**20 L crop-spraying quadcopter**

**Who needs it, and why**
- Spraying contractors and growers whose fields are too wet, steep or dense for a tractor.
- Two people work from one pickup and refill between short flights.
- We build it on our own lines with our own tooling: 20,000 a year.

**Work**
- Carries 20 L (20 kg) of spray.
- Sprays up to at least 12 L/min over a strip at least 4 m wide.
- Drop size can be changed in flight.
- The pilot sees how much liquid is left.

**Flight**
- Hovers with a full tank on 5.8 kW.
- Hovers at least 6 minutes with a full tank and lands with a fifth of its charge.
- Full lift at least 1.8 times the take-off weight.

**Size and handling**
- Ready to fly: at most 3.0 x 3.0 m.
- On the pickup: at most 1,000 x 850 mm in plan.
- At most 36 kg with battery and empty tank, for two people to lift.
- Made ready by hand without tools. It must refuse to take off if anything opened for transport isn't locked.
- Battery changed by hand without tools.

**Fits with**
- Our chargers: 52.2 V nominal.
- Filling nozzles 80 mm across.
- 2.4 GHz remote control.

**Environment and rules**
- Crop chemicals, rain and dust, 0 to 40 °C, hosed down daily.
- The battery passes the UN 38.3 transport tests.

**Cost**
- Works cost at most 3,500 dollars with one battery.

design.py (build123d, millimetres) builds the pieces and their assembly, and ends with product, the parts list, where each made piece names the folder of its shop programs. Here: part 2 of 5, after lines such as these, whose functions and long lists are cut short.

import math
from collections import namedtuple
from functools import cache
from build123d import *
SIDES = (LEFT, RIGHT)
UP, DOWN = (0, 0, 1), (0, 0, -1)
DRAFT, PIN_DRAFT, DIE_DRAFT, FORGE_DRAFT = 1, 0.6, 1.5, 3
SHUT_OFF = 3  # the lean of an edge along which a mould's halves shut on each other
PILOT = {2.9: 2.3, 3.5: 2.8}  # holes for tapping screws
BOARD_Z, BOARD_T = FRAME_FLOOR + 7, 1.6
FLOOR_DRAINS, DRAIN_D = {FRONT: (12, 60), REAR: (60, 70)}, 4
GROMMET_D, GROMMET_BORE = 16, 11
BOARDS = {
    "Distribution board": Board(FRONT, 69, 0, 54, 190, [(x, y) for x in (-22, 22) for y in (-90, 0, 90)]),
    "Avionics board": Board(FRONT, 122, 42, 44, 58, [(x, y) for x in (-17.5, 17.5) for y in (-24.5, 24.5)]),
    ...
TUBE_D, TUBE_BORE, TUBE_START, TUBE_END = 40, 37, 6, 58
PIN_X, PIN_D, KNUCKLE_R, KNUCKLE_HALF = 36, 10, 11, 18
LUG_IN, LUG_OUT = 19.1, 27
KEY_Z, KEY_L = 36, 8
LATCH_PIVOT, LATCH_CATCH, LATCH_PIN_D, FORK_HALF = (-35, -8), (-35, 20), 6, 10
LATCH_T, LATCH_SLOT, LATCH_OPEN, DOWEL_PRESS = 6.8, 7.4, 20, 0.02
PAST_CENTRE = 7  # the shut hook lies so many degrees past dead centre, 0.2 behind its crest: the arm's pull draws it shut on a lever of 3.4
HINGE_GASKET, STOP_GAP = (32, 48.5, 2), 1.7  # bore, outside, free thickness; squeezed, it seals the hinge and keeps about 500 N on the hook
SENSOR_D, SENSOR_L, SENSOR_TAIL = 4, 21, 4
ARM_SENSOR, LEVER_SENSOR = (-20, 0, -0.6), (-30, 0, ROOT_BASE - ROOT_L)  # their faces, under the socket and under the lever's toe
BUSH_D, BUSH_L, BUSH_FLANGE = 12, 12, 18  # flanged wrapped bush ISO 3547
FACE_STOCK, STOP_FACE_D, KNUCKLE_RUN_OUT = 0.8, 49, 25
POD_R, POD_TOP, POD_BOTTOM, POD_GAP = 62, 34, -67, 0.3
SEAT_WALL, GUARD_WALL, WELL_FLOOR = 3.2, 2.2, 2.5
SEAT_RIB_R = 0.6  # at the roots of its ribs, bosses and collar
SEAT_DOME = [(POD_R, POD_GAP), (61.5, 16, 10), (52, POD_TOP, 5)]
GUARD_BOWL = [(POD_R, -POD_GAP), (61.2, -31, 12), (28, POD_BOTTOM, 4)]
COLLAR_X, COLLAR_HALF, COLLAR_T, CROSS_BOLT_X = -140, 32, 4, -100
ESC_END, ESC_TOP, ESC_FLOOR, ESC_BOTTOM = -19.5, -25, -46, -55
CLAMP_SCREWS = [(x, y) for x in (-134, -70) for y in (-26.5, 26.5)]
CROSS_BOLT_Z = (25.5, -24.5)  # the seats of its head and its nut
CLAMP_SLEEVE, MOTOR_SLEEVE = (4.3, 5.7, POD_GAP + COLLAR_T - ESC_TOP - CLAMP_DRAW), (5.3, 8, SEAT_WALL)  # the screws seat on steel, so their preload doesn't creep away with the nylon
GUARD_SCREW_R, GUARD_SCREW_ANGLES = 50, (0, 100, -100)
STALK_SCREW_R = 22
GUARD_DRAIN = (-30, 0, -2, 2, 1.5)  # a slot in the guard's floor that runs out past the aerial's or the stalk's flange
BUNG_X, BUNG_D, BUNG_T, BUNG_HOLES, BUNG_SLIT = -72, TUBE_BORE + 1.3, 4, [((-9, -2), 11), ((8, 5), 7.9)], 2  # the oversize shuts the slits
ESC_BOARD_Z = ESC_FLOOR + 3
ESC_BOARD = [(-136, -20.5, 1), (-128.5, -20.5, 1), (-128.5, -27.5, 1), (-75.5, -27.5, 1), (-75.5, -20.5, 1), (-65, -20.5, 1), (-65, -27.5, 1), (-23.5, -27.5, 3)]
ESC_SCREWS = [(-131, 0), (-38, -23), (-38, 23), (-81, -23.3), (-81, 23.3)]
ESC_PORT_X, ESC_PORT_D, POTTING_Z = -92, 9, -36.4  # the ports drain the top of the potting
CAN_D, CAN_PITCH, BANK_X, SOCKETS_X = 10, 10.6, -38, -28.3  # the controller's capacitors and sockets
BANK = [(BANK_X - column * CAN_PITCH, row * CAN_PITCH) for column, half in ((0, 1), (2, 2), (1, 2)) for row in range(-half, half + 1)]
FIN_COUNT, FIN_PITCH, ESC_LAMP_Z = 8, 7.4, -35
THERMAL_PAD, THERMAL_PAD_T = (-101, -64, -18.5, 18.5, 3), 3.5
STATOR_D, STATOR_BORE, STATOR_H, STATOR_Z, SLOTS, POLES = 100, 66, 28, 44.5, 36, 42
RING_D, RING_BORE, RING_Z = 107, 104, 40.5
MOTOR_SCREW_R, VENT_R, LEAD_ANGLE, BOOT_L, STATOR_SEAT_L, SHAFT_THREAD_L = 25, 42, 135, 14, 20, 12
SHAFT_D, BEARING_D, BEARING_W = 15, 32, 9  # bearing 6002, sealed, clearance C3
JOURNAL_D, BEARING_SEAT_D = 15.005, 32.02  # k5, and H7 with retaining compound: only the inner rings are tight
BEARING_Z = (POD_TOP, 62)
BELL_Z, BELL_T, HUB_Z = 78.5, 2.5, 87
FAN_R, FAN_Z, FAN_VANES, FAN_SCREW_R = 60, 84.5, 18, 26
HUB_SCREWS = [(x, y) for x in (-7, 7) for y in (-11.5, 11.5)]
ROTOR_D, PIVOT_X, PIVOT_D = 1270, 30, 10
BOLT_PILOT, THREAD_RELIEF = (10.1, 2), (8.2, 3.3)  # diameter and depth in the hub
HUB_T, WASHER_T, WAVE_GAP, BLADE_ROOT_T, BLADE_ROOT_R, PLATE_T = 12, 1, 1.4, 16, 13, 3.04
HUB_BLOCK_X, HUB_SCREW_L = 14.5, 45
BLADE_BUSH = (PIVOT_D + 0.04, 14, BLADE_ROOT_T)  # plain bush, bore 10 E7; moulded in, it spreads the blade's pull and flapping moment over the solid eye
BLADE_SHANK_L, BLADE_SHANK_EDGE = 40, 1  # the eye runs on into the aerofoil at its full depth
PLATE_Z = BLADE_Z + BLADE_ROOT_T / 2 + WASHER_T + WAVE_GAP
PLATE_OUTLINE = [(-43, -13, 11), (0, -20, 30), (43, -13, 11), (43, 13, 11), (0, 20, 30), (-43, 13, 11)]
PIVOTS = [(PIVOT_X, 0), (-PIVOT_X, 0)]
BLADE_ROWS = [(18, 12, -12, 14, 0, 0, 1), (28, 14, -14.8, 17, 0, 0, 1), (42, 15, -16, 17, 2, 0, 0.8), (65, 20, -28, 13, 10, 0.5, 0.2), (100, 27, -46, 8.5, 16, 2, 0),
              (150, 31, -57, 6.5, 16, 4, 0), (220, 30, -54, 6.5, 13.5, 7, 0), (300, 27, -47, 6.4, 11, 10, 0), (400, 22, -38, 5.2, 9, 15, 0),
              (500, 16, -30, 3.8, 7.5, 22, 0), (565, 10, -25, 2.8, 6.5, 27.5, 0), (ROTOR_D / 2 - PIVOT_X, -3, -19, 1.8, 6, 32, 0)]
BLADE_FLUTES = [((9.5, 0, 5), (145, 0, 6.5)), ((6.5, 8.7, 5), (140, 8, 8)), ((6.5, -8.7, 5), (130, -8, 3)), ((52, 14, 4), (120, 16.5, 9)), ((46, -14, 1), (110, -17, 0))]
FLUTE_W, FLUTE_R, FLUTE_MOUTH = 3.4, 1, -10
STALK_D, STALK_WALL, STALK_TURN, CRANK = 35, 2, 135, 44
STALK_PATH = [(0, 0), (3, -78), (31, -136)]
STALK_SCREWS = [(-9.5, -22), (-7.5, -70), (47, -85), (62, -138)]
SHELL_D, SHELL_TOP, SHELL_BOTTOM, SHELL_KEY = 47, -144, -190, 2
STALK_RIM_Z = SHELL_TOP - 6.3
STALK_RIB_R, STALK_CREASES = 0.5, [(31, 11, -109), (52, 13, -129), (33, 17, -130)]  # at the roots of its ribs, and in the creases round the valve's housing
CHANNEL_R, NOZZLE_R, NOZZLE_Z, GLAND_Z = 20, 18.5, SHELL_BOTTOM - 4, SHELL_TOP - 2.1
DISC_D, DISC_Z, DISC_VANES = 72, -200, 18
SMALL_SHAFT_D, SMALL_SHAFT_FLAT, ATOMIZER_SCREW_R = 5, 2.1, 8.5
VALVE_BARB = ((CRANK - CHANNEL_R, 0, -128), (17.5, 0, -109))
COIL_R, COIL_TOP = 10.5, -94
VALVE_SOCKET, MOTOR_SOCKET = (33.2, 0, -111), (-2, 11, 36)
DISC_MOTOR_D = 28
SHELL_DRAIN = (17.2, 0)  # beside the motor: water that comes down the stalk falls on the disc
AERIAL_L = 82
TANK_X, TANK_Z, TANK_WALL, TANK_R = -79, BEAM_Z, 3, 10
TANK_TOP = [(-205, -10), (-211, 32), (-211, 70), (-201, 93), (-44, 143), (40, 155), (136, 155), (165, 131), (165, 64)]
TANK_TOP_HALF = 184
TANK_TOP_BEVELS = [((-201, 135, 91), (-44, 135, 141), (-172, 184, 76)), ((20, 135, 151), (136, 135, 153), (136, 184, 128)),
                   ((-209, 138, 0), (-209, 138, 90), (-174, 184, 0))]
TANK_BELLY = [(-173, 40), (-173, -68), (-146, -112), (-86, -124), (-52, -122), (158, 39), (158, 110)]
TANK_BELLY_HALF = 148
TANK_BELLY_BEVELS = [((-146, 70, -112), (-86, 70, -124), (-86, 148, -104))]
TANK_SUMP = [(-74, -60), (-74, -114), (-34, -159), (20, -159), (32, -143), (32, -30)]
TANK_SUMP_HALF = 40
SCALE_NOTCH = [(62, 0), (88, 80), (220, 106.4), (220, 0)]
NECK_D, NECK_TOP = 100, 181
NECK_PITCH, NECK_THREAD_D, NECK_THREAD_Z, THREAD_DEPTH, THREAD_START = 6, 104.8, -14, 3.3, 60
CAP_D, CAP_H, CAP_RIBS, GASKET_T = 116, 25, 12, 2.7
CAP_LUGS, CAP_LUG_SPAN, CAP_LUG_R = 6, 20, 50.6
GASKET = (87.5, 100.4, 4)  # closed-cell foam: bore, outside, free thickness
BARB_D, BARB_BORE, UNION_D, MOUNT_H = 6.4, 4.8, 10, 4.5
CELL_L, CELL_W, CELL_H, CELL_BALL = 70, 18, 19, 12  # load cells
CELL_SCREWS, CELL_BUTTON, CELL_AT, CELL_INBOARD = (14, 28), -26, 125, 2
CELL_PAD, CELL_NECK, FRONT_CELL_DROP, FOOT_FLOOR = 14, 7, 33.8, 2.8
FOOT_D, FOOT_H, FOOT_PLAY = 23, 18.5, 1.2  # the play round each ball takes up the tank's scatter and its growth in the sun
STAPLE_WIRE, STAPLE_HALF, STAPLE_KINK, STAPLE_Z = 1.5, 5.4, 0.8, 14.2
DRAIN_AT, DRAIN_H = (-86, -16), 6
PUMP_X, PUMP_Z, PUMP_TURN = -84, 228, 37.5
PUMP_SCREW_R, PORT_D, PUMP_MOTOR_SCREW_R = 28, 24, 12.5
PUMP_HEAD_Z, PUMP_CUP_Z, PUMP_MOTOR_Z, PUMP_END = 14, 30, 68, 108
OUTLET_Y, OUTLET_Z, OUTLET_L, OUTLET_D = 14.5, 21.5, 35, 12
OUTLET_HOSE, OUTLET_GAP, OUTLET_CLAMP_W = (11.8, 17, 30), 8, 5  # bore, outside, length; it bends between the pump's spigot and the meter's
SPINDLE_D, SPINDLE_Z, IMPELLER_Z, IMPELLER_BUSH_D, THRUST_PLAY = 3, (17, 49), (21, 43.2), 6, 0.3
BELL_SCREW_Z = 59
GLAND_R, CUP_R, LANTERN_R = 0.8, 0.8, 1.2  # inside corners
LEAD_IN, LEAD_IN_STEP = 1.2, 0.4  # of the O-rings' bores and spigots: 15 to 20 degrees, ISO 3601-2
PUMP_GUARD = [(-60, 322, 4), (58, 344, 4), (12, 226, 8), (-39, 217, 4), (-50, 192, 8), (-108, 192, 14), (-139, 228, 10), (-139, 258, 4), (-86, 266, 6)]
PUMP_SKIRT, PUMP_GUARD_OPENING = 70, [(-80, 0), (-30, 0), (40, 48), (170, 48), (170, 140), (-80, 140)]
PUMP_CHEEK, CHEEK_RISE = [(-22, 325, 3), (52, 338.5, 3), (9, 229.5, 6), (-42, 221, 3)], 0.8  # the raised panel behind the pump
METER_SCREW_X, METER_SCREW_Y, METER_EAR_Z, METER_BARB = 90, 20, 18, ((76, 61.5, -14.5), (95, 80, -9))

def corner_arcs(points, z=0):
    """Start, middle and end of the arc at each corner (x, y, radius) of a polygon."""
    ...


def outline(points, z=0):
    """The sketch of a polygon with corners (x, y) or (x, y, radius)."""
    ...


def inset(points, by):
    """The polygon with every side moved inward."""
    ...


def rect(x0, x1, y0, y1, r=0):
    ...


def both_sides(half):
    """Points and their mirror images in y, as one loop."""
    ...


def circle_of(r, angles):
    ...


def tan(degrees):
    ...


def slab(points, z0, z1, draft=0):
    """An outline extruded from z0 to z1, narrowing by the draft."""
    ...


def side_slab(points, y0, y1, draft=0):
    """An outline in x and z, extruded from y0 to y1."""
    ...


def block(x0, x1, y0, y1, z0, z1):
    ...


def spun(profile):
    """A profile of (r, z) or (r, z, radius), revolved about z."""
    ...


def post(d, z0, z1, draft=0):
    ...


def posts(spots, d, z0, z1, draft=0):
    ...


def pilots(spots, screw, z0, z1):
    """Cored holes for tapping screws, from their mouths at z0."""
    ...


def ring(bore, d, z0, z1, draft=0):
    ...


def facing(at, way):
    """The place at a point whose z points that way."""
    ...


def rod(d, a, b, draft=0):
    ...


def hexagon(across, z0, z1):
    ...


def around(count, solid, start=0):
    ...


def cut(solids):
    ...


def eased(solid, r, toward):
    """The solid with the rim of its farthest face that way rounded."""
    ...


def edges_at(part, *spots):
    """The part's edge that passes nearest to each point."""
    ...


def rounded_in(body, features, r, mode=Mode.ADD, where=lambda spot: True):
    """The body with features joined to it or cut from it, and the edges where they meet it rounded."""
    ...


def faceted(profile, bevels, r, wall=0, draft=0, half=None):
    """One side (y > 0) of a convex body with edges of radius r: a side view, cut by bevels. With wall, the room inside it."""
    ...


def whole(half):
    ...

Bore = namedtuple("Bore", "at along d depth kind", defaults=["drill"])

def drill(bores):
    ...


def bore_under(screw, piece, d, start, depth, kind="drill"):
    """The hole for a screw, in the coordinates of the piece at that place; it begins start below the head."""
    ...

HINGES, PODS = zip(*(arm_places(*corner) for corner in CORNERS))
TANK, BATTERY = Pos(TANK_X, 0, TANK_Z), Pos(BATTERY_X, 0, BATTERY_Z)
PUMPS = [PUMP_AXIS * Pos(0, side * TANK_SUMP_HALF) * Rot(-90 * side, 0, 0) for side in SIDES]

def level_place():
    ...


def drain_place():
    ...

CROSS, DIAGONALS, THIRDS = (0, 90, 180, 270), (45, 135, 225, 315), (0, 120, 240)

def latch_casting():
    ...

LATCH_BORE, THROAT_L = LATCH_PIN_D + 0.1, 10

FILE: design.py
def throat():
    """The hook's straight throat, whose round end seats the catch pin."""
    seat = Vector(LATCH_CATCH) - Vector(0, (LATCH_BORE - LATCH_PIN_D) / 2)
    return SlotCenterPoint(seat + Vector(THROAT_L / 2, 0).rotate(Axis.Z, -PAST_CENTRE), seat, LATCH_BORE)


def make_latch_lever():
    with BuildPart() as latch:
        add(latch_casting())
        with BuildSketch(Plane.XZ):
            throat()
            with Locations(LATCH_PIVOT):
                Circle(LATCH_BORE / 2)
        extrude(amount=LATCH_T, both=True, mode=Mode.SUBTRACT)
    return latch.part


def make_hinge_gasket():
    with BuildPart() as gasket:
        add(make_ring(*HINGE_GASKET))
        with Locations(ARM_SENSOR[:2]):
            Hole(SENSOR_D / 2)
    return gasket.part


# Shoulder bolts: head, its height, hex key, shoulder, its length, thread, its length
HINGE_PIN = (16, 4, 6, PIN_D - 0.03, 2 * LUG_OUT - 0.4, 8, 13)
BLADE_BOLT = (17, 4, 6, PIVOT_D - 0.03, PLATE_Z + PLATE_T - HUB_Z - HUB_T + BOLT_PILOT[1], 8, 9.7)


def bolt_profile(head_d, head_h, key, d, length, thread, thread_l):
    tip = -length - thread_l
    return [(0, tip), (thread / 2 - 0.6, tip), (thread / 2, tip + 0.6), (thread / 2, -length), (d / 2 - 0.2, -length), (d / 2, -length + 0.4), (d / 2, 0),
            (head_d / 2, 0), (head_d / 2, head_h - 1), (head_d / 2 - 1, head_h), (0, head_h)]


def make_shoulder_bolt(sizes):
    with BuildPart() as bolt:
        add(spun(bolt_profile(*sizes)))
        cut(hexagon(sizes[2], sizes[1], 1))
    return bolt.part


def make_hinge_bush():
    with BuildPart() as bush:
        add(spun([(PIN_D / 2 + 0.02, 1), (BUSH_FLANGE / 2, 1), (BUSH_FLANGE / 2, 0), (BUSH_D / 2 + 0.025, 0), (BUSH_D / 2 + 0.025, 1.8 - BUSH_L), (BUSH_D / 2 - 0.3, 1 - BUSH_L), (PIN_D / 2 + 0.02, 1 - BUSH_L)]))
    return bush.part


def make_arm_tube(corner):
    """Roll-wrapped carbon tube 40 x 37, with a hole for the socket's key screw and two for the seat's cross bolt."""
    pod = HINGES[corner].inverse() * PODS[corner]
    with BuildPart() as tube:
        add(ring(TUBE_BORE, TUBE_D, TUBE_START, pod.position.Z - TUBE_END))
        cut([rod(5.1, (0, 0, KEY_Z), (0, TUBE_D, KEY_Z)), pod * Pos(CROSS_BOLT_X, 0) * post(5.1, -TUBE_D, TUBE_D)])
    return tube.part


# Arm end

def closed(profile):
    """A wall's profile, closed on the axis."""
    return [(0, profile[0][1]), *profile, (0, profile[-1][1])]


def lining(profile, wall):
    """The room inside a dome or bowl of that wall; it runs 1 past the rim."""
    rim_z, crown_z = profile[0][1], profile[-1][1]
    moved = inset(closed(profile), wall)[1:-1]
    return spun(closed([(profile[0][0] - wall, rim_z + math.copysign(1, rim_z - crown_z)), *moved[1:]]))


def along_arm(d, x0, x1):
    return rod(d, (x0, 0, 0), (x1, 0, 0))


def collar_end():
    return Plane((COLLAR_X, 0, POD_GAP), z_dir=(1, 0, -tan(SHUT_OFF)))


def make_motor_seat():
    guard_spots = circle_of(GUARD_SCREW_R, GUARD_SCREW_ANGLES)
    roof = POD_TOP - SEAT_WALL
    ribs = [Rot(0, 0, a) * slab(rect(15, 70, -1.2, 1.2), roof + 1, roof - 11, DRAFT) for a in (*GUARD_SCREW_ANGLES, 65, -65, 160, -160)]
    hub, bosses = post(33, roof + 1, roof - 12, DRAFT), posts(guard_spots, 7, -1, POD_TOP, -0.5)
    room = rounded_in(lining(SEAT_DOME, SEAT_WALL), [*ribs, hub, *bosses], SEAT_RIB_R, Mode.SUBTRACT, lambda spot: spot.Z > roof - 10.9)
    r, deck = TUBE_D / 2 + 3.5, POD_GAP + COLLAR_T
    hoops = [corner for x in (CROSS_BOLT_X - 20, CROSS_BOLT_X + 20) for corner in ((r, x - 1.65, SEAT_RIB_R), (r + 1.5, x - 1.2), (r + 1.5, x + 1.2), (r, x + 1.65, SEAT_RIB_R))]
    with BuildPart() as seat:
        add(Rot(0, 90, 0) * spun(closed([(r, COLLAR_X - 1), *hoops, (r, -40)])))
        split(bisect_by=Plane.XY.offset(POD_GAP))
        add(slab(rect(COLLAR_X, -40, -COLLAR_HALF, COLLAR_HALF, 5), POD_GAP, deck, SHUT_OFF))
        split(bisect_by=collar_end())
        fillet([e for e in seat.edges().filter_by(Plane.XY) if abs(e.center().Z - deck) < 0.01 and all(r - 1 < abs(v.Y) < r + 2 for v in e.vertices())], SEAT_RIB_R)
        add([spun(closed(SEAT_DOME)), Pos(CROSS_BOLT_X, 0) * post(12, CROSS_BOLT_Z[0], TUBE_D / 2, -3)])
        cut(posts(CLAMP_SCREWS, 8.4, POD_GAP + COLLAR_T, 25, -DRAFT))
        fillet(edges_at(seat, (CROSS_BOLT_X - 6, 0, r), (-POD_R, 0, r)), SEAT_RIB_R)
        cut(room)
        add([boss & post(2 * POD_R, 0, 1) for boss in bosses])
        cut(along_arm(TUBE_D, COLLAR_X, -45))
        cut(Pos(CROSS_BOLT_X, 0) * post(5.1, CROSS_BOLT_Z[0], 0, -PIN_DRAFT))
        cut(post(28, POD_TOP, 0, -DRAFT))
        cut(pilots(guard_spots, 3.5, 0, roof - 0.5) + posts(CLAMP_SCREWS, CLAMP_SLEEVE[1] + 0.1, 0, 6, -DRAFT))
        cut(posts(circle_of(MOTOR_SCREW_R, DIAGONALS), MOTOR_SLEEVE[1] + 0.05, POD_TOP, roof, -DRAFT) + posts(circle_of(VENT_R - 1, [LEAD_ANGLE]), 15, POD_TOP, roof - 1, -DRAFT))
    return seat.part


def clamp_bosses(r, z0, z1, draft):
    """Bosses round the clamp screws, run into the walls beside them."""
    return [slab(rect(x - r - 12 * (x < CROSS_BOLT_X), x + r, y - math.copysign(r, y), 1.6 * y, r), z0, z1, -draft) for x, y in CLAMP_SCREWS]


def make_clamp_tray():
    plan = [(COLLAR_X, -COLLAR_HALF, 5), (-52, -COLLAR_HALF), (-52, COLLAR_HALF), (COLLAR_X, COLLAR_HALF, 5)]
    room = slab(rect(COLLAR_X + 3, -40, 3 - COLLAR_HALF, COLLAR_HALF - 3, 2.5), ESC_TOP, -POD_GAP - 3, DRAFT)
    with BuildPart() as tray:
        add(slab(plan, -POD_GAP, ESC_TOP, DRAFT))
        cut(room.cut(along_arm(TUBE_D + 6, COLLAR_X, 0), *clamp_bosses(4.75, ESC_TOP - 1, 0, DRAFT), Pos(CROSS_BOLT_X, 0) * post(12, CROSS_BOLT_Z[1], 0, -3)))
        cut(along_arm(TUBE_D, COLLAR_X, 0))
        cut([*posts(CLAMP_SCREWS, CLAMP_SLEEVE[1] + 0.1, 0, ESC_TOP, -0.5), Pos(CROSS_BOLT_X, 0) * post(5.1, 1 - TUBE_D / 2, ESC_TOP, -PIN_DRAFT)])
    return tray.part


def wells(spots, floor_z, far_z, head_d, screw_d, wall, floor_r=0):
    """Screw wells that open at far_z and bear at floor_z: their outsides, and their hollows."""
    seat = floor_z + math.copysign(WELL_FLOOR, far_z - floor_z)
    hollows = [eased(hollow, floor_r, (0, 0, floor_z - far_z)) if floor_r else hollow for hollow in posts(spots, head_d, seat, far_z, -DRAFT)]
    return posts(spots, head_d + 2 * wall, floor_z, far_z, -DRAFT), hollows + posts(spots, screw_d, floor_z, seat)


def room_between(features, root_z, far_z, r):
    """The room that is left round features which stand on a level wall, with their roots rounded."""
    return rounded_in(slab(rect(-300, 300, -300, 300), root_z, far_z), features, r, Mode.SUBTRACT)


def guard_window():
    """The gap in a motor guard that the speed controller fills."""
    return slab(rect(-80, ESC_END + 0.2, 0.8 - COLLAR_HALF, COLLAR_HALF - 0.8, 4), ESC_BOTTOM - 0.5, 1, -SHUT_OFF)


def make_motor_guard():
    walls, hollows = wells(circle_of(GUARD_SCREW_R, GUARD_SCREW_ANGLES), 0, POD_BOTTOM, 8, 3.9, 1.8)
    stalk_spots = circle_of(STALK_SCREW_R, DIAGONALS)
    with BuildPart() as guard:
        add(spun(closed(GUARD_BOWL)))
        add([wall & block(-70, 70, -70, 70, -2, 0) for wall in walls])
        cut(lining(GUARD_BOWL, GUARD_WALL).cut(*walls, *posts(stalk_spots, 6.6, POD_BOTTOM, POD_BOTTOM + 10, DRAFT)))
        cut(hollows + posts(stalk_spots, PILOT[2.9], POD_BOTTOM, POD_BOTTOM + 10) + [post(26, POD_BOTTOM, POD_BOTTOM + 5)])
        cut([guard_window(), slab(rect(*GUARD_DRAIN), POD_BOTTOM, POD_BOTTOM + 8)])
    return guard.part


ESC_PLAN = rect(COLLAR_X + 0.5, ESC_END, 0.5 - COLLAR_HALF, COLLAR_HALF - 0.5, 5)


def controller_room():
    room = slab(inset(ESC_PLAN, 2), ESC_TOP, ESC_FLOOR, 2)
    return room.fillet(1, room.edges().group_by(Axis.Z)[0]).cut(*clamp_bosses(3.6, ESC_TOP + 1, ESC_FLOOR - 2, 2), *posts(ESC_SCREWS, 7, ESC_FLOOR - 1, ESC_BOARD_Z, 3))


@cache
def controller_casting():
    under = ESC_FLOOR - 2
    with BuildPart() as case:
        add(slab(ESC_PLAN, ESC_TOP, ESC_BOTTOM, DIE_DRAFT))
        cut([slab(rect(COLLAR_X - 5, ESC_END + 5, y - 2.7, y + 2.7), ESC_BOTTOM, under, 3) for y in (FIN_PITCH * (k - (FIN_COUNT - 1) / 2) for k in range(FIN_COUNT))])
        cut(side_slab([(COLLAR_X, under), (COLLAR_X, ESC_BOTTOM), (COLLAR_X + 22, ESC_BOTTOM)], -40, 40))
        cut(controller_room())
        add(posts(ESC_SCREWS, 7, under + 1, under - 3.5, 3))
    return case.part


ESC_BORES = [*(Bore((x, y, ESC_TOP), (0, 0, -1), 4, 12, "blind") for x, y in CLAMP_SCREWS), *(Bore((x, y, ESC_BOARD_Z), (0, 0, -1), 3, 5.3, "blind") for x, y in ESC_SCREWS),
             Bore((COLLAR_X, 0, ESC_LAMP_Z), (1, 0, 0), 6, 4), *(Bore((ESC_PORT_X, side * COLLAR_HALF, POTTING_Z + ESC_PORT_D / 2), (0, -side, 0), ESC_PORT_D, 4) for side in SIDES)]


def make_controller_case():
    with BuildPart() as case:
        add(controller_casting())
        drill(ESC_BORES)
    return case.part


def make_potting():
    """Poured round the board; the capacitors and the sockets stand out of it."""
    with BuildPart() as potting:
        add(controller_room())
        split(bisect_by=Plane.XY.offset(POTTING_Z), keep=Keep.BOTTOM)
        cut([slab(both_sides(ESC_BOARD), ESC_BOARD_Z - 1.2, POTTING_Z - 1), slab(rect(*THERMAL_PAD), ESC_FLOOR, ESC_BOARD_Z)])
        cut([*posts(BANK, CAN_D + 0.1, ESC_BOARD_Z, POTTING_Z), block(SOCKETS_X - 3.6, SOCKETS_X + 3.6, -26.8, 26.8, ESC_BOARD_Z, POTTING_Z)])
    return potting.part


BUNG_SLITS = [(at, (math.copysign(BUNG_D / 2 + 1, at[0]), at[1])) for at, _ in BUNG_HOLES]


def make_tube_bung(holes):
    """Closes an arm's tube. It is slipped over the threaded harness, and at the rear the hose, by its slits, and pushed in."""
    with BuildPart() as bung:
        add(post(BUNG_D, 0, BUNG_T))
        for at, d in BUNG_HOLES[:holes]:
            with Locations(at):
                Hole(d / 2)
        cut([block(x0, x1, y - BUNG_SLIT / 2, y + BUNG_SLIT / 2, 0, BUNG_T) for (x0, y), (x1, _) in BUNG_SLITS[:holes]])
    return bung.part


def make_plate(points, holes, d, thickness):
    with BuildPart() as plate:
        extrude(outline(points), thickness)
        if holes:
            with Locations(*holes):
                Hole(d / 2)
    return plate.part


def board_outline(name):
    board = BOARDS[name]
    return rect(-board.length / 2, board.length / 2, -board.width / 2, board.width / 2, 3)


def make_board(name):
    return make_plate(board_outline(name), BOARDS[name].screws, 3.2, BOARD_T)


# Motor

BASE_TOP, BASE_RIBS = BEARING_Z[1] + BEARING_W + 3, 24


@cache
def base_casting():
    foot, deck, seat_r, top = POD_TOP - 0.5, POD_TOP + 3.5, STATOR_BORE / 2, STATOR_Z + STATOR_SEAT_L
    with BuildPart() as base:
        add(spun([(15.7, foot), (52, foot), (51.8, deck), (35.6, deck), (34.8, deck + 0.8), (34.5, STATOR_Z + 0.4), (seat_r + 0.8, STATOR_Z + 0.4), (seat_r + 0.3, top), (31, top), (30.1, deck + 0.8), (29.3, deck),
                  (20.4, deck), (19.6, deck + 0.8), (18.5, BASE_TOP), (13.2, BASE_TOP), (13.4, BASE_TOP - 3.5), (14.9, BASE_TOP - 3.5)]))
        add(around(4, slab(rect(17.5, 32.5, -4.3, 4.3), deck - 1, STATOR_Z - 1, 3), DIAGONALS[0]))
        add(around(BASE_RIBS, slab(rect(48.5, 51.6, -1, 1), deck - 0.5, RING_Z - 0.7, 3), 180 / BASE_RIBS))
        cut(around(8, Pos(VENT_R, 0) * post(11.5, foot, deck + 1, -3)))
    return base.part


BASE_BORES = [Bore((x, y, POD_TOP), (0, 0, 1), 5, STATOR_Z - 1 - POD_TOP, "tap") for x, y in circle_of(MOTOR_SCREW_R, DIAGONALS)]


def make_motor_base():
    with BuildPart() as base:
        add(base_casting())
        split(bisect_by=Plane.XY.offset(POD_TOP))
        cut(spun([(0, POD_TOP), (BEARING_SEAT_D / 2 + 0.5, POD_TOP), (BEARING_SEAT_D / 2, POD_TOP + 0.5), (BEARING_SEAT_D / 2, BASE_TOP - 3), (0, BASE_TOP - 3)]))
        cut(spun([(STATOR_BORE / 2, STATOR_Z), (40, STATOR_Z), (40, STATOR_Z + STATOR_SEAT_L), (STATOR_BORE / 2 - 0.5, STATOR_Z + STATOR_SEAT_L), (STATOR_BORE / 2, STATOR_Z + STATOR_SEAT_L - 0.5)]))
        drill(BASE_BORES)
    return base.part


FAN_SCREWS = circle_of(FAN_SCREW_R, (90, 270))
BELL_HUB_Z, SPIGOT_Z = BEARING_Z[1] + BEARING_W, BELL_Z - 4.5


@cache
def bell_casting():
    top, r = BELL_Z + BELL_T, RING_BORE / 2
    with BuildPart() as bell:
        add(spun([(7.2, BELL_HUB_Z - 0.5), (10, BELL_HUB_Z - 0.5), (10.3, BELL_Z - 0.8), (11.1, BELL_Z), (r - 3.3, BELL_Z), (r - 2.6, BELL_Z - 0.7), (r - 2.3, SPIGOT_Z), (r + 0.3, SPIGOT_Z), (r + 0.5, BELL_Z - 0.4),
                  (RING_D / 2, BELL_Z - 0.4), (RING_D / 2 - 0.2, top - 0.7), (RING_D / 2 - 0.9, top), (11.3, top), (11, HUB_Z), (6.7, HUB_Z)]))
        add(posts(HUB_SCREWS, 8.6, top - 1, HUB_Z, 3) + posts(FAN_SCREWS, 7.4, top - 1, FAN_Z, 3))
        cut(around(6, Pos(38, 0) * post(14, BELL_Z, top, -3)))
    return bell.part


BELL_BORES = [*(Bore((x, y, HUB_Z), (0, 0, -1), 4, HUB_Z - BELL_Z + 0.5, "tap") for x, y in HUB_SCREWS), *(Bore((x, y, FAN_Z), (0, 0, -1), 3, FAN_Z - BELL_Z, "tap") for x, y in FAN_SCREWS)]


def make_motor_bell():
    with BuildPart() as bell:
        add(bell_casting())
        split(bisect_by=Plane.XY.offset(BELL_HUB_Z))
        cut([post(SHAFT_D, BELL_HUB_Z, HUB_Z), ring(RING_BORE, RING_D + 2, SPIGOT_Z, BELL_Z)])
        drill(BELL_BORES)
    return bell.part


SHAFT_HEAD_D, SHAFT_PRESS, SHAFT_END = 18, 0.03, POD_TOP + 0.5  # the shaft ends short, so that its screw clamps the inner rings
SHAFT_PROFILE = [(SHAFT_D / 2 - 0.5, SHAFT_END), (JOURNAL_D / 2, SHAFT_END + 0.5), (JOURNAL_D / 2, BELL_HUB_Z + 1), ((SHAFT_D + SHAFT_PRESS) / 2, BELL_HUB_Z + 2), ((SHAFT_D + SHAFT_PRESS) / 2, HUB_Z),
                 (SHAFT_HEAD_D / 2, HUB_Z), (SHAFT_HEAD_D / 2, HUB_Z + 2.5)]


def make_motor_shaft():
    with BuildPart() as shaft:
        add(spun(closed(SHAFT_PROFILE)))
        cut(ring(SHAFT_D - 0.6, SHAFT_HEAD_D, HUB_Z - 2, HUB_Z))
        drill([Bore((0, 0, SHAFT_END), (0, 0, 1), 6, SHAFT_THREAD_L, "blind")])
    return shaft.part


def make_ring(bore, d, height):
    with BuildPart() as sleeve:
        with BuildSketch():
            Circle(d / 2)
            Circle(bore / 2, mode=Mode.SUBTRACT)
        extrude(amount=height)
    return sleeve.part


def make_stator():
    """A wound stator of 36 slots; one coil carries the boot of the three leads."""
    with BuildPart() as stator:
        with BuildSketch():
            Circle(STATOR_D / 2)
            Circle(STATOR_BORE / 2 + 0.02, mode=Mode.SUBTRACT)
            with PolarLocations(STATOR_D / 2, SLOTS):
                Rectangle(5, 2, mode=Mode.SUBTRACT)
        extrude(amount=STATOR_H)
        add(around(SLOTS, block(37, 47, -2.9, 2.9, -4, STATOR_H + 4), LEAD_ANGLE))
        add(posts(circle_of(VENT_R, [LEAD_ANGLE]), 11, 0, -BOOT_L))
    return stator.part


def make_magnet_ring():
    with BuildPart() as rotor:
        add(ring(RING_BORE + 0.04, RING_D, 0, BELL_Z - RING_Z))
        add(around(POLES, block(STATOR_D / 2 + 0.4, RING_BORE / 2 + 0.3, -3.2, 3.2, STATOR_Z - RING_Z, STATOR_Z - RING_Z + STATOR_H)))
    return rotor.part


def make_motor_fan():
    with BuildPart() as fan:
        add(spun([(19, FAN_Z), (FAN_R, FAN_Z), (FAN_R - 0.1, FAN_Z + 1.3), (FAN_R - 0.8, FAN_Z + 2), (19.1, FAN_Z + 2)]))
        add(around(FAN_VANES, slab(rect(46, FAN_R - 0.6, -0.7, 0.7), FAN_Z, BELL_Z + BELL_T, 2)))
        cut(posts(FAN_SCREWS, 3.3, FAN_Z, FAN_Z + 2))
    return fan.part


# Rotor

HUB_BLOCK = rect(-HUB_BLOCK_X, HUB_BLOCK_X, -17, 17, 7)
HUB_SHOULDER = HUB_BLOCK_X + 0.2  # beyond it the hub is faced, for the washers and the folding shanks


@cache
def hub_forging():
    with BuildPart() as hub:
        add(slab(inset(PLATE_OUTLINE, -0.7), HUB_Z - FACE_STOCK, HUB_Z + HUB_T + FACE_STOCK, FORGE_DRAFT))
        add(slab(HUB_BLOCK, HUB_Z + HUB_T, PLATE_Z + FACE_STOCK, FORGE_DRAFT))
    return hub.part


def make_blade_hub():
    with BuildPart() as hub:
        add(hub_forging())
        add(block(-50, 50, -50, 50, HUB_Z, PLATE_Z), mode=Mode.INTERSECT)
        cut(around(2, block(HUB_SHOULDER, 50, -50, 50, HUB_Z + HUB_T, PLATE_Z)))
        cut(posts(PIVOTS, 8, HUB_Z, PLATE_Z) + posts(HUB_SCREWS, 4.3, HUB_Z, PLATE_Z) + [post(SHAFT_HEAD_D + 0.03, HUB_Z, PLATE_Z)])
        for d, depth in (BOLT_PILOT, THREAD_RELIEF):
            cut(posts(PIVOTS, d, HUB_Z + HUB_T - depth, PLATE_Z))
    return hub.part


def make_clamp_plate():
    with BuildPart() as plate:
        add(make_plate(PLATE_OUTLINE, HUB_SCREWS, 4.3, PLATE_T))
        with Locations(*PIVOTS):
            Hole(PIVOT_D / 2 + 0.1)
    return plate.part


def camber_line(row, share):
    """The point of a blade section's mean line, at that share of the chord from the leading edge."""
    span, lead, trail, _, pitch, rise, _ = row
    y = lead + (trail - lead) * share
    return Vector(span, y, rise + y * tan(pitch) + (lead - trail) * min(pitch, 8) / 60 * share * (1 - share))


CHORD_SHARES = (0, 0.03, 0.1, 0.22, 0.4, 0.6, 0.8, 0.92, 1)


def aerofoil(row):
    thickness, fullness = row[3], row[6]
    form = lambda s: (1 - fullness) * 2.6 * math.sqrt(s) * (1 - s) + fullness * (1 - (2 * s - 1) ** 6)
    half = lambda s: Vector(0, 0, 0.45 + (thickness / 2 - 0.45) * form(s))
    top, bottom = ([camber_line(row, s) + half(s) * side for s in CHORD_SHARES] for side in (1, -1))
    skin = lambda points: Edge.make_spline(points, parameters=[s ** 0.7 for s in CHORD_SHARES])
    return Wire([skin(top), Edge.make_line(top[-1], bottom[-1]), skin(bottom), Edge.make_line(bottom[0], top[0])])


def flute(inner, outer):
    """The steel that cores one flute: a drafted blade with round ends and a sloping, rounded top."""
    run = Vector(outer) - Vector(inner)
    plan = Vector(run.X, run.Y)
    steel = slab(rect(0, plan.length, -FLUTE_W / 2, FLUTE_W / 2, FLUTE_W / 2 - 0.1), FLUTE_MOUTH, BLADE_ROOT_T, DRAFT)
    steel = steel.split(Plane((0, 0, inner[2]), z_dir=(-run.Z, 0, plan.length)), Keep.BOTTOM).solid()
    return Plane(inner[:2], plan, UP) * steel.fillet(FLUTE_R, steel.faces().sort_by(Axis.Z)[-1].edges())


def blade_flutes():
    return [flute(*ends) for ends in BLADE_FLUTES]

@cache
def make_blade(hand):
    shank = rect(1 - BLADE_ROOT_R, BLADE_SHANK_L, -BLADE_ROOT_R, BLADE_ROOT_R, BLADE_ROOT_R - 2.5)
    half = eased(slab(shank, 0, BLADE_ROOT_T / 2, DRAFT), BLADE_SHANK_EDGE, UP)
    with BuildPart() as blade:
        add(Solid.make_loft([aerofoil(row) for row in BLADE_ROWS]))
        add([half, half.mirror(Plane.XY)])
        cut(blade_flutes())
        Hole(BLADE_BUSH[1] / 2)
        if hand < 0:
            mirror(about=Plane.XZ, mode=Mode.REPLACE)
    return blade.part


# Atomizer

FLANGE_SCREWS = circle_of(STALK_SCREW_R, CROSS[1:])


def thinning(z0, z1, draft=PIN_DRAFT):
    """A layer that thins away from a stalk's parting."""
    return side_slab(rect(-60, 100, z0, z1), -1, 40, draft)


def stalk_rim():
    """What lies above the rim of a stalk's cap."""
    return thinning(STALK_RIM_Z, 10, SHUT_OFF)


def stalk_body(wall=0):
    """One side of a stalk, or with wall its inside: the tube, the valve's housing and the cap."""
    (x0, z0), knee, (x1, z1) = STALK_PATH
    foot = (x1 + (knee[0] - x1) * wall / (knee[1] - z1), z1 + wall)
    tube = Solid.make_loft([Wire.make_circle(STALK_D / 2 - wall, Plane((x, 0, z))) for x, z in [(x0, z0 + wall), knee, foot]], ruled=True)
    valve = Pos(CRANK - 1, 0) * spun([(0, -134), (16 - wall, -134), (16 - wall, -78 - wall, 5 - wall), (0, -76.5 - wall)])
    cap = Pos(CRANK, 0) * spun([(0, -160), (27.5 - wall, -160), (27.5 - wall, -130.5 - wall, 5 - wall), (0, -128 - wall)])
    return tube.fuse(valve, cap) & (thinning(SHELL_TOP - 5.3 + wall, 10) if wall else stalk_rim())


def make_stalk_half(side):
    """The half at +y takes the screws' heads, the other their threads."""
    across = lambda d, y0, y1, draft=0: [rod(d, (x, y0, z), (x, y1, z), draft) for x, z in STALK_SCREWS]
    ledge = Pos(CRANK, 0) * ring(48.4, 60, SHELL_TOP - 1, SHELL_TOP + 3) & thinning(SHELL_TOP + 0.3, SHELL_TOP + 1.5, -PIN_DRAFT)
    cradle = [Pos(CRANK, 0) * ring(bore, 31, z - 1, z + 2) & thinning(z, z + 1.2, -PIN_DRAFT) for bore, z in ((2 * COIL_R + 0.3, COIL_TOP - 4), (12, COIL_TOP + 0.3))]
    room = rounded_in(stalk_body(STALK_WALL), [ledge, *cradle], STALK_RIB_R, Mode.SUBTRACT, lambda spot: spot.Y > COIL_R + 2 and spot.Z > SHELL_TOP + 1)
    with BuildPart() as half:
        add([stalk_body(), post(54, 0, -4) & thinning(-3, 10)])
        fillet(edges_at(half, (0, STALK_D / 2, -3)), STALK_WALL / 2)
        cut(room.cut(*across(8.4 if side > 0 else 6, -2, 30, -DRAFT)))
        cut([Pos(CRANK, 0) * room for room in (post(SHELL_D + 0.3, STALK_RIM_Z, SHELL_TOP - 2), block(0, SHELL_D / 2 + 1.7, -2, SHELL_KEY + 0.2, STALK_RIM_Z, SHELL_TOP - 2))])
        split(bisect_by=Plane.XZ, keep=Keep.BOTTOM)
        fillet(edges_at(half, *STALK_CREASES), STALK_RIB_R)
        cut(posts(FLANGE_SCREWS, 3.2, 0, -3))
        if side > 0:
            cut(across(3.2, 0, WELL_FLOOR) + across(5.8, WELL_FLOOR, 30, -DRAFT))
        else:
            cut(across(PILOT[2.9], 0, 10, PIN_DRAFT))
            mirror(about=Plane.XZ, mode=Mode.REPLACE)
    return half.part


ATOMIZER_SCREWS = circle_of(ATOMIZER_SCREW_R, (90, 270))
SHELL_FLOOR = SHELL_BOTTOM + 3
CHANNEL_BORE = Bore((-CHANNEL_R, 0, SHELL_TOP), tuple(Vector(CHANNEL_R - NOZZLE_R, 0, NOZZLE_Z - SHELL_TOP).normalized()), 5, SHELL_TOP - NOZZLE_Z + 1)


@cache
def shell_casting():
    r = SHELL_D / 2
    rib = slab(rect(-r - 5, -DISC_MOTOR_D / 2 - 0.9, -5.3, 5.3, 4), SHELL_TOP, SHELL_BOTTOM, -DRAFT)
    with BuildPart() as shell:
        add(spun(closed([(r + 1.8, SHELL_TOP), (r + 1.8 - 3 * tan(DRAFT), SHELL_TOP - 3), (r, SHELL_TOP - 3), (r - 0.8, SHELL_BOTTOM, 2)])))
        add(slab(rect(r - 1, r + 1.5, -SHELL_KEY, SHELL_KEY), SHELL_TOP - 3, SHELL_TOP - 5.5, DRAFT))
        cut(post(SHELL_D - 4, SHELL_TOP, SHELL_FLOOR, DIE_DRAFT).cut(rib))
        add(Pos(-NOZZLE_R, 0) * post(7.8, SHELL_FLOOR - 1, NOZZLE_Z, 2))
        cut([Pos(-CHANNEL_R, 0) * post(8, SHELL_TOP, GLAND_Z), post(10, SHELL_BOTTOM, SHELL_FLOOR), *posts(ATOMIZER_SCREWS, 3.3, SHELL_BOTTOM, SHELL_FLOOR)])
        cut(posts([SHELL_DRAIN], DRAIN_D, SHELL_BOTTOM, SHELL_FLOOR))
    return shell.part


def make_atomizer_shell():
    """The motor's heat sink: the motor is screwed to its floor, and the liquid runs down its wall."""
    with BuildPart() as shell:
        add(shell_casting())
        drill([CHANNEL_BORE])
    return shell.part


def flatted(d, flat, z0, z1, draft=0):
    return post(d, z0, z1, draft) & slab(rect(-d, flat, -d, d), z0, z1, draft)


def d_shaft(z0, z1, play=0, draft=0):
    return flatted(SMALL_SHAFT_D + play, SMALL_SHAFT_FLAT + play / 2, z0, z1, draft)


def make_spray_disc():
    with BuildPart() as disc:
        add(spun([(0, -6), (4.6, -6), (4.8, -2), (DISC_D / 2 - 0.1, -2), (DISC_D / 2, 0), (4.8, 0), (4.6, 6), (0, 6)]))
        add(around(DISC_VANES, slab(rect(23, 32, -0.7, 0.7), 0, 3, 2)))
        add(around(2 * DISC_VANES, slab(rect(33.8, 35.4, -0.7, 0.7), 0, 4.2, 2), 5))
        cut([d_shaft(-4, 6, 0.12, -PIN_DRAFT), post(4.2, -6, -4)])
    return disc.part


def make_disc_cover():
    with BuildPart() as cover:
        add(spun([(25.2, 0, 2), (33.8, 0), (33.7, 1.3), (26, 1.3, 0.7), (24.5, 4), (23.2, 4), (23.3, 3.2)]))
    return cover.part


def make_atomizer_motor():
    with BuildPart() as motor:
        add([spun(closed([(DISC_MOTOR_D / 2, 0), (DISC_MOTOR_D / 2, MOTOR_SOCKET[2], 1)])), Pos(MOTOR_SOCKET) * block(-6.5, 6.5, -5, 3, -7, 0)])
        cut([post(SMALL_SHAFT_D + 0.04, 0, 30), *posts(ATOMIZER_SCREWS, 3, 0, 6)])
    return motor.part


def make_atomizer_shaft():
    shoulder = DISC_Z + 6 - SHELL_FLOOR
    with BuildPart() as shaft:
        add([post(SMALL_SHAFT_D, 30, shoulder), d_shaft(shoulder, shoulder - 9.7), post(4, shoulder - 9, shoulder - 18.5)])
    return shaft.part


def hose_union(root, tip):
    """A barb for the 8 x 6 hose, with the nut that clamps it."""
    return [rod(BARB_D, root, tip), facing(tip, Vector(root) - Vector(tip)) * post(UNION_D, 0, 7)]


def make_spray_valve():
    root, tip = VALVE_BARB
    outlet = Pos(CRANK - CHANNEL_R, 0)
    with BuildPart() as valve:
        add(slab(rect(root[0] - 5, 54, -7, 7, 5), -142, -126))
        add([Pos(CRANK, 0) * spun(closed([(COIL_R, -127), (COIL_R, COIL_TOP - 1), (COIL_R - 1, COIL_TOP)])), outlet * post(7.8, -142, GLAND_Z + 1.5), outlet * post(BARB_D, -142, GLAND_Z)])
        add([*hose_union(root, tip), block(VALVE_SOCKET[0], CRANK, -3.5, 3.5, VALVE_SOCKET[2] - 3, VALVE_SOCKET[2] + 3)])
        cut([outlet * post(4.9, GLAND_Z, -128), Pos(root) * Solid.make_sphere(2.6), rod(BARB_BORE, root, tip)])
    return valve.part


def make_aerial():
    with BuildPart() as aerial:
        add(spun(closed([(27, 0), (26.5, -3), (6, -3), (4.3, -10), (3.6, -AERIAL_L, 2)])))
        cut(posts(circle_of(STALK_SCREW_R, DIAGONALS[::2]), 3.3, 0, -3))
        add(post(6.3, 0, 4))
    return aerial.part


# Tank and pumps

def blended(a, b, result, r):
    """The result of joining or cutting a and b, with the edges where they meet rounded."""
    return result.solid().fillet(r, [e for e in new_edges(a, b, combined=result) if e.center().Y > 1])


@cache
def tank_body(wall=0, neck_top=NECK_TOP):
    """The tank's outside, or with wall its inside."""
    top = faceted(TANK_TOP, TANK_TOP_BEVELS, TANK_R, wall, DRAFT, TANK_TOP_HALF)
    notch = faceted(SCALE_NOTCH, [], TANK_R, -wall, -DRAFT, 300)
    belly = faceted(TANK_BELLY, TANK_BELLY_BEVELS, TANK_R, wall, DRAFT, TANK_BELLY_HALF)
    sump = faceted(TANK_SUMP, [], TANK_R - 2, wall, DRAFT, TANK_SUMP_HALF)
    neck = post(NECK_D - 2 * wall, 100, neck_top).split(Plane.XZ, Keep.BOTTOM)
    top = blended(top, neck, top + neck, 3 + wall)
    upper, lower = blended(top, notch, top - notch, 6 - wall), blended(belly, sump, belly + sump, 3 + wall)
    return whole(blended(upper, lower, upper + lower, 2 + wall))


def tank_bores():
    return [*(bore_under(pump, TANK, PORT_D, 0, 3 * TANK_WALL) for pump in PUMPS), *(bore_under(port, TANK, GROMMET_D, 0, 3 * TANK_WALL) for port in (level_place(), drain_place()))]


def neck_thread(root_r, crest_r, z, turns, start=0):
    """A right-hand bead that rises from z; it begins start degrees along."""
    z += NECK_PITCH * start / 360
    section = Plane.XZ * outline([(root_r, z - 1.7), (crest_r, z - 0.7), (crest_r - 0.05, z + 0.7), (root_r, z + 1.7)])
    return Rot(0, 0, THREAD_START + start) * Solid.sweep(section, Edge.make_helix(NECK_PITCH, turns * NECK_PITCH, NECK_D / 2, (0, 0, z)), is_frenet=True)


def tank_thread():
    return neck_thread(NECK_THREAD_D / 2 - THREAD_DEPTH, NECK_THREAD_D / 2, NECK_TOP + NECK_THREAD_Z, 1.65)


def make_tank():
    with BuildPart() as tank:
        add([tank_body(), tank_thread()])
        cut(tank_body(TANK_WALL))
        drill(tank_bores())
    return tank.part


CAP_THREAD_Z, CAP_LUG_STARTS = NECK_THREAD_Z - GASKET_T - 2, range(5, 360, 360 // CAP_LUGS)


def cap_windows(outer_r):
    """The room above each lug. It widens upward, and leaves the gasket its seat over the neck's lip."""
    def window(start):
        z = CAP_THREAD_Z + NECK_PITCH * (start + CAP_LUG_SPAN / 2) / 360
        section = Plane.XZ * outline([(CAP_LUG_R - 0.1, z), (outer_r, z), (outer_r + 0.25, 4), (CAP_LUG_R - 0.1 - (4 - z) * tan(SHUT_OFF), 4)])
        sector = slab([(0, 0), *circle_of(CAP_D, (0, CAP_LUG_SPAN + 2))], z, 4, -SHUT_OFF)
        return Rot(0, 0, THREAD_START + start - 1) * (Solid.revolve(Rot(0, 0, -5) * section, CAP_LUG_SPAN + 12, Axis.Z) & sector)

    return [window(start) for start in CAP_LUG_STARTS]


def make_filler_cap():
    """z = 0 is the face that presses the gasket. With no unscrewing core, the thread is six lugs under windows"""
    bore, rim, spigot = NECK_THREAD_D / 2 + 0.6, 3 - CAP_H, GASKET[0] + 1
    with BuildPart() as cap:
        add([spun([(6, 0), (bore, 0), (bore - rim * tan(PIN_DRAFT), rim), (bore + 3, rim), (bore + 2.6, 3, 1.5), (6, 3)]), ring(spigot - 3.6, spigot, 0, -6, DRAFT)])
        cut(cap_windows(bore + 0.25))
        add([neck_thread(CAP_LUG_R + THREAD_DEPTH, CAP_LUG_R, CAP_THREAD_Z, CAP_LUG_SPAN / 360, start) for start in CAP_LUG_STARTS])
        grip = side_slab([(bore + 1, rim), (CAP_D / 2, rim), (CAP_D / 2 - 0.6, 5, 4), (14, 8, 2), (13, 2), (bore + 1, 2)], -3, 3) & slab(rect(0, 70, -2, 2), rim, 10, DRAFT)
        add(around(CAP_RIBS, grip))
    return cap.part


FOOT_BORES = [Bore((side * (STAPLE_HALF + STAPLE_KINK / 2), -FOOT_D / 2, STAPLE_Z), (0, 1, 0), STAPLE_WIRE + STAPLE_KINK + 0.1, FOOT_D) for side in SIDES]


@cache
def foot_moulding():
    r, room = FOOT_D / 2, CELL_BALL / 2 + FOOT_PLAY
    with BuildPart() as foot:
        add(spun([(0, 0), (r, 0), (r - 0.4, FOOT_H), (room + 1.3, FOOT_H), (room, FOOT_FLOOR + CELL_BALL / 2), (room - 0.1, FOOT_FLOOR, 1), (0, FOOT_FLOOR)]))
    return foot.part


def make_tank_foot():
    """A cup that is welded under the tank and sits on a load cell's ball."""
    with BuildPart() as foot:
        add(foot_moulding())
        drill(FOOT_BORES)
    return foot.part


def make_foot_clip():
    """Its legs pass under the ball, clear of it: they hold the tank down through the cell, and don't disturb the weighing. Their kinked tips keep it in."""
    r = FOOT_D / 2
    leg = [(STAPLE_HALF, r + 3), (STAPLE_HALF - STAPLE_KINK, r, 1.5), (STAPLE_HALF, r - 1.1, 1.5), (STAPLE_HALF, -r - 4, 4)]
    arcs = corner_arcs(leg + [(-x, *rest) for x, *rest in leg[::-1]])
    with BuildPart() as clip:
        with BuildLine() as path:
            for before, bend in zip(arcs, arcs[1:]):
                Line(before[2], bend[0])
            for bend in arcs[1:-1]:
                ThreePointArc(*bend)
        with BuildSketch(Plane(arcs[0][0], z_dir=arcs[1][0] - arcs[0][0])):
            Circle(STAPLE_WIRE / 2)
        sweep(path=path.wire())
    return clip.part


DRAIN_BORE = Bore((0, 0, DRAIN_H - 1.5), (0, 0, -1), 10, DRAIN_H - 1.5 + TANK_WALL, "tap")


@cache
def drain_moulding():
    with BuildPart() as boss:
        add(spun([(4.1, -TANK_WALL), (GROMMET_D / 2 - 0.3, -TANK_WALL), (GROMMET_D / 2 - 0.15, 0), (12, 0), (11.9, 2), (9.6, 2), (9.5, DRAIN_H), (7.6, DRAIN_H), (7.5, DRAIN_H - 1.5), (4.2, DRAIN_H - 1.5)]))
    return boss.part


def make_drain_boss():
    with BuildPart() as boss:
        add(drain_moulding())
        drill([DRAIN_BORE])
    return boss.part


def make_drain_plug():
    """Turned by the fingers, which give a fifth of the 3 N m that would strip the boss."""
    with BuildPart() as plug:
        add(spun(closed([(5, -DRAIN_H - TANK_WALL), (5, 0), (9.5, 0), (9.5, 4.5, 1)])))
        cut(posts(circle_of(10.2, range(0, 360, 30)), 3, 1, 5))
    return plug.part


def make_load_cell(front):
    """A bending beam with a ball at its free end. The front one is bolted sideways, through a stand-off."""
    with BuildPart() as cell:
        add(block(-CELL_L / 2, CELL_L / 2, -CELL_W / 2, CELL_W / 2, 2, CELL_H))
        add(block(7, CELL_L / 2, -CELL_W / 2, CELL_W / 2 + CELL_PAD * front, 0, CELL_H))
        cut([rod(11, (x, -10, CELL_H / 2 + 1), (x, 10, CELL_H / 2 + 1)) for x in (-12, -3)])
        add(Pos(CELL_BUTTON, 0, CELL_H) * post(5, 0, CELL_NECK + 3))
        with Locations((CELL_BUTTON, 0, CELL_H + CELL_NECK + CELL_BALL / 2)):
            Sphere(CELL_BALL / 2)
        cut([rod(5.5, (x, -30, CELL_H / 2), (x, 30, CELL_H / 2)) if front else Pos(x, 0) * post(5.5, 0, CELL_H) for x in CELL_SCREWS])
    return cell.part


PUMP_SCREWS = circle_of(PUMP_SCREW_R, CROSS)
PUMP_MOTOR_SCREWS = circle_of(PUMP_MOTOR_SCREW_R, (0, 180))
GUARD_SCREWS = circle_of(15, THIRDS)
THRUST_WASHERS = (IMPELLER_Z[0] - THRUST_PLAY - 1, IMPELLER_Z[1] + THRUST_PLAY)
STRAINER_SLITS, STRAINER_BEAD_Z = around(4, slab(rect(5, 12, -0.8, 0.8), 7, 0, SHUT_OFF), 15), 6


def lugs(z0, z1):
    """The four ears of a pump part."""
    return around(4, slab([(12, -4), (PUMP_SCREW_R + 4, -4, 3.9), (PUMP_SCREW_R + 4, 4, 3.9), (12, 4)], z0, z1, DRAFT))


def gland_spigot(d, root_z, tip_z):
    """It points down, and enters an O-ring."""
    r = d / 2 - (root_z - tip_z - LEAD_IN) * tan(PIN_DRAFT)
    return spun(closed([(r - LEAD_IN_STEP, tip_z), (r, tip_z + LEAD_IN), (d / 2, root_z)]))


def make_pump_flange():
    with BuildPart() as flange:
        add([post(42, 0, 3, DRAFT), *lugs(0, 3), post(29, 3, PUMP_HEAD_Z, DRAFT), post(PORT_D - 0.3, 0, -TANK_WALL, 2), *posts(PUMP_SCREWS, 7.8, 3, PUMP_HEAD_Z, DRAFT)])
        cut(spun(closed([(9.3, -TANK_WALL), (9.45, 5.5), (10.9, 5.5), (11, 11), (12.45, 11), (12.5, PUMP_HEAD_Z - LEAD_IN), (12.5 + LEAD_IN_STEP, PUMP_HEAD_Z)])))
        cut(posts(PUMP_SCREWS, 4.04, PUMP_HEAD_Z, 4.5, 0.5))
    return flange.part


def make_strainer():
    """It clicks into the port from inside the sump, and is pulled out by hand through the filler."""
    with BuildPart() as strainer:
        add(spun([(0, -30), (7, -30), (9.2, -TANK_WALL), (9.35, 5.5), (9.85, STRAINER_BEAD_Z), (9.2, 6.8), (7.9, 6.8), (7.75, -TANK_WALL), (5.6, -28.5), (0, -28.5)]))
        cut(around(12, slab(rect(5, 12, -0.8, 0.8), -30, -TANK_WALL - 0.5, PIN_DRAFT)) + STRAINER_SLITS)
    return strainer.part


def spigot(root, tip):
    """A stub for the outlet hose, with a barb at its tip."""
    r, length = OUTLET_D / 2, (Vector(root) - Vector(tip)).length
    return facing(tip, Vector(root) - Vector(tip)) * spun(closed([(r - 0.3, 0), (r + 0.5, 3), (r, 3.5), (r, length)]))


def make_pump_head(side):
    outlet = lambda d, x0, x1, draft=0: rod(d, (x0, side * OUTLET_Y, OUTLET_Z), (x1, side * OUTLET_Y, OUTLET_Z), draft)
    with BuildPart() as head:
        for z in (PUMP_HEAD_Z, PUMP_CUP_Z):
            add([post(46, OUTLET_Z, z, DRAFT), *posts(PUMP_SCREWS, 8, OUTLET_Z, z, DRAFT), *around(4, slab(rect(20, PUMP_SCREW_R, -2, 2), OUTLET_Z, z, DRAFT))])
        add([gland_spigot(21.6, PUMP_HEAD_Z, 7), spigot((0, side * OUTLET_Y, OUTLET_Z), (OUTLET_L, side * OUTLET_Y, OUTLET_Z))])
        fillet(edges_at(head, (-10.8, 0, PUMP_HEAD_Z)), GLAND_R)
        cut(spun(closed([(8.2, 7), (8, 16.5), (19.3, 16.5, 1.5), (19.5, 27), (20.95, 27, GLAND_R), (21, PUMP_CUP_Z - LEAD_IN), (21 + LEAD_IN_STEP, PUMP_CUP_Z)])))
        cut([outlet(8.4, OUTLET_L, 0, 0.6), *posts(PUMP_SCREWS, 3.3, PUMP_HEAD_Z, PUMP_CUP_Z, -0.5)])
        add([post(6.4, 16.5, THRUST_WASHERS[0], DRAFT), post(6.4, 16.5, 13, DRAFT), *around(3, slab(rect(0, 9, -0.9, 0.9), 16.5, 13, DRAFT))])
        cut(post(SPINDLE_D + 0.1, THRUST_WASHERS[0], SPINDLE_Z[0]))
    return head.part


def make_pump_cup():
    z = PUMP_CUP_Z
    with BuildPart() as cup:
        add([post(46, z, z + 2.5, DRAFT), *lugs(z, z + 2.5), gland_spigot(38.6, z, z - 3.5).cut(post(35, z, z - 3.5, -PIN_DRAFT)), post(25.4, z, z + 20.5, 0.7)])
        fillet(edges_at(cup, (-19.3, 0, z), (-17.5, 0, z), (-12.7, 0, z + 2.5)), CUP_R)
        fillet(cup.edges().group_by(Axis.Z)[-1], CUP_R + 1.5)
        cut(eased(post(22.4, z, z + 19, 0.7), CUP_R, UP).cut(post(7, z + 20, THRUST_WASHERS[1] + 1, DRAFT), *around(3, slab(rect(2, 12, -0.7, 0.7), z + 20, z + 15, DRAFT))))
        cut([post(SPINDLE_D + 0.1, z, SPINDLE_Z[1] + 0.2), *posts(PUMP_SCREWS, 3.4, z, z + 2.5)])
    return cup.part


def make_impeller_bush():
    with BuildPart() as bush:
        add(ring(SPINDLE_D + 0.05, IMPELLER_BUSH_D, *IMPELLER_Z))
    return bush.part


def make_impeller():
    """Moulded over its bush and its magnet, which the jacket shuts off from the liquid."""
    with BuildPart() as impeller:
        add(spun(closed([(4.2, IMPELLER_Z[0]), (5, 24), (17, 24), (16.9, 26), (10.4, 26), (10.2, IMPELLER_Z[1])])))
        add(around(6, slab(rect(7, 16.6, -0.9, 0.9), 24, 17, DRAFT)))
        cut([post(IMPELLER_BUSH_D, *IMPELLER_Z), make_impeller_magnet()])
    return impeller.part


@cache
def make_impeller_magnet():
    """Two notches key it to the impeller."""
    with BuildPart() as magnet:
        add(ring(IMPELLER_BUSH_D, 18.4, 29.5, IMPELLER_Z[1] - 1))
        cut(around(2, block(5, 10, -1.5, 1.5, 29.5, 31)))
    return magnet.part


DRIVE_BELL = [(17, 34), (18.8, 34), (18.8, 54.5), (7, 54.5), (7, 63), (SMALL_SHAFT_D / 2, 63), (SMALL_SHAFT_D / 2, 52), (16, 52), (16, 44), (17, 44)]
BELL_SCREW_BORE, LANTERN_BORE = Bore((7, 0, BELL_SCREW_Z), (-1, 0, 0), 3, 5.5, "tap"), Bore((23, 0, BELL_SCREW_Z), (-1, 0, 0), 5, 4)


def make_drive_bell():
    with BuildPart() as bell:
        add(spun(DRIVE_BELL))
        drill([BELL_SCREW_BORE])
    return bell.part


def make_pump_shaft():
    """Its end has a flat for the bell's set screw, and a shoulder that the bell stops on."""
    shoulder, tip = DRIVE_BELL[5][1], DRIVE_BELL[6][1]
    with BuildPart() as shaft:
        add([d_shaft(tip, shoulder), post(SMALL_SHAFT_D + 1, shoulder, PUMP_END - 8)])
    return shaft.part


@cache
def lantern_moulding():
    z = PUMP_CUP_Z + 2.5
    with BuildPart() as lantern:
        add([eased(post(46, z, PUMP_MOTOR_Z, DRAFT), LANTERN_R, UP), *lugs(z, z + 3)])
        cut(eased(post(41.5, z, PUMP_MOTOR_Z - 2.5, DRAFT), LANTERN_R, UP))
        cut([post(10, z, PUMP_MOTOR_Z), *posts(PUMP_MOTOR_SCREWS, 3.3, z, PUMP_MOTOR_Z), *posts(PUMP_SCREWS, 3.4, z, z + 3)])
    return lantern.part


def make_pump_lantern():
    with BuildPart() as lantern:
        add(lantern_moulding())
        drill([LANTERN_BORE])
    return lantern.part


def make_pump_motor():
    with BuildPart() as motor:
        add([spun(closed([(21, PUMP_MOTOR_Z), (21, PUMP_END - 1), (20, PUMP_END)])), post(9.9, PUMP_MOTOR_Z, PUMP_MOTOR_Z - 2)])
        cut([post(SMALL_SHAFT_D + 1.06, 60, PUMP_END - 8), *posts(PUMP_MOTOR_SCREWS, 3, PUMP_MOTOR_Z, PUMP_MOTOR_Z + 7), *posts(GUARD_SCREWS, 3, PUMP_END, PUMP_END - 7)])
    return motor.part


def make_pin(d, z0, z1):
    with BuildPart() as pin:
        add(post(d, z0, z1))
        chamfer(pin.edges().filter_by(GeomType.CIRCLE), d / 10)
    return pin.part


PUMP_GUARD_PLAN = [(x - PUMP_X, z - PUMP_Z, r) for x, z, r in PUMP_GUARD]


def make_pump_guard(side):
    """A cheek on the pump motor's end, with a skirt below and behind; y = 0 is its inner face."""
    with BuildPart() as guard:
        add(side_slab(PUMP_GUARD_PLAN, -PUMP_SKIRT, 2, DRAFT))
        fillet(guard.edges().group_by(Axis.Y)[-1], 2)
        add(side_slab([(x - PUMP_X, z - PUMP_Z, r) for x, z, r in PUMP_CHEEK], 2, 2 + CHEEK_RISE, 45))
        cut(side_slab(inset(PUMP_GUARD_PLAN, 2), -PUMP_SKIRT, 0, DRAFT))
        cut(side_slab(PUMP_GUARD_OPENING, -PUMP_SKIRT, 0, SHUT_OFF))
        cut([Rot(0, -PUMP_TURN, 0) * Rot(-90, 0, 0) * hole for hole in posts(GUARD_SCREWS, 3.4, 0, 2)])
        if side < 0:
            mirror(about=Plane.XZ, mode=Mode.REPLACE)
    return guard.part


def make_flow_meter():
    """Two channels, each with a spigot that faces a pump's outlet and a union for an arm's hose."""
    ((x, y, z), tip), mouth = METER_BARB, OUTLET_L + OUTLET_GAP
    with BuildPart() as meter:
        add([side_slab(rect(mouth + 12, x + 8, z - 11, z + 11, 5), 0, y + 10), spigot((mouth + 15, y, z), (mouth, y, z)), *hose_union((x, y, z), tip)])
        add([side_slab(rect(mouth + 20, x + 7, z, METER_EAR_Z, 3), 0, 32), block(x, METER_SCREW_X + 6, 0, METER_SCREW_Y + 7, METER_EAR_Z - 3, METER_EAR_Z)])
        cut([rod(8, (mouth, y, z), (x + 3, y, z)), rod(BARB_BORE, (x, y, z), tip), Pos(METER_SCREW_X, METER_SCREW_Y) * post(3.9, 0, 30)])
        mirror(about=Plane.XZ)
    return meter.part
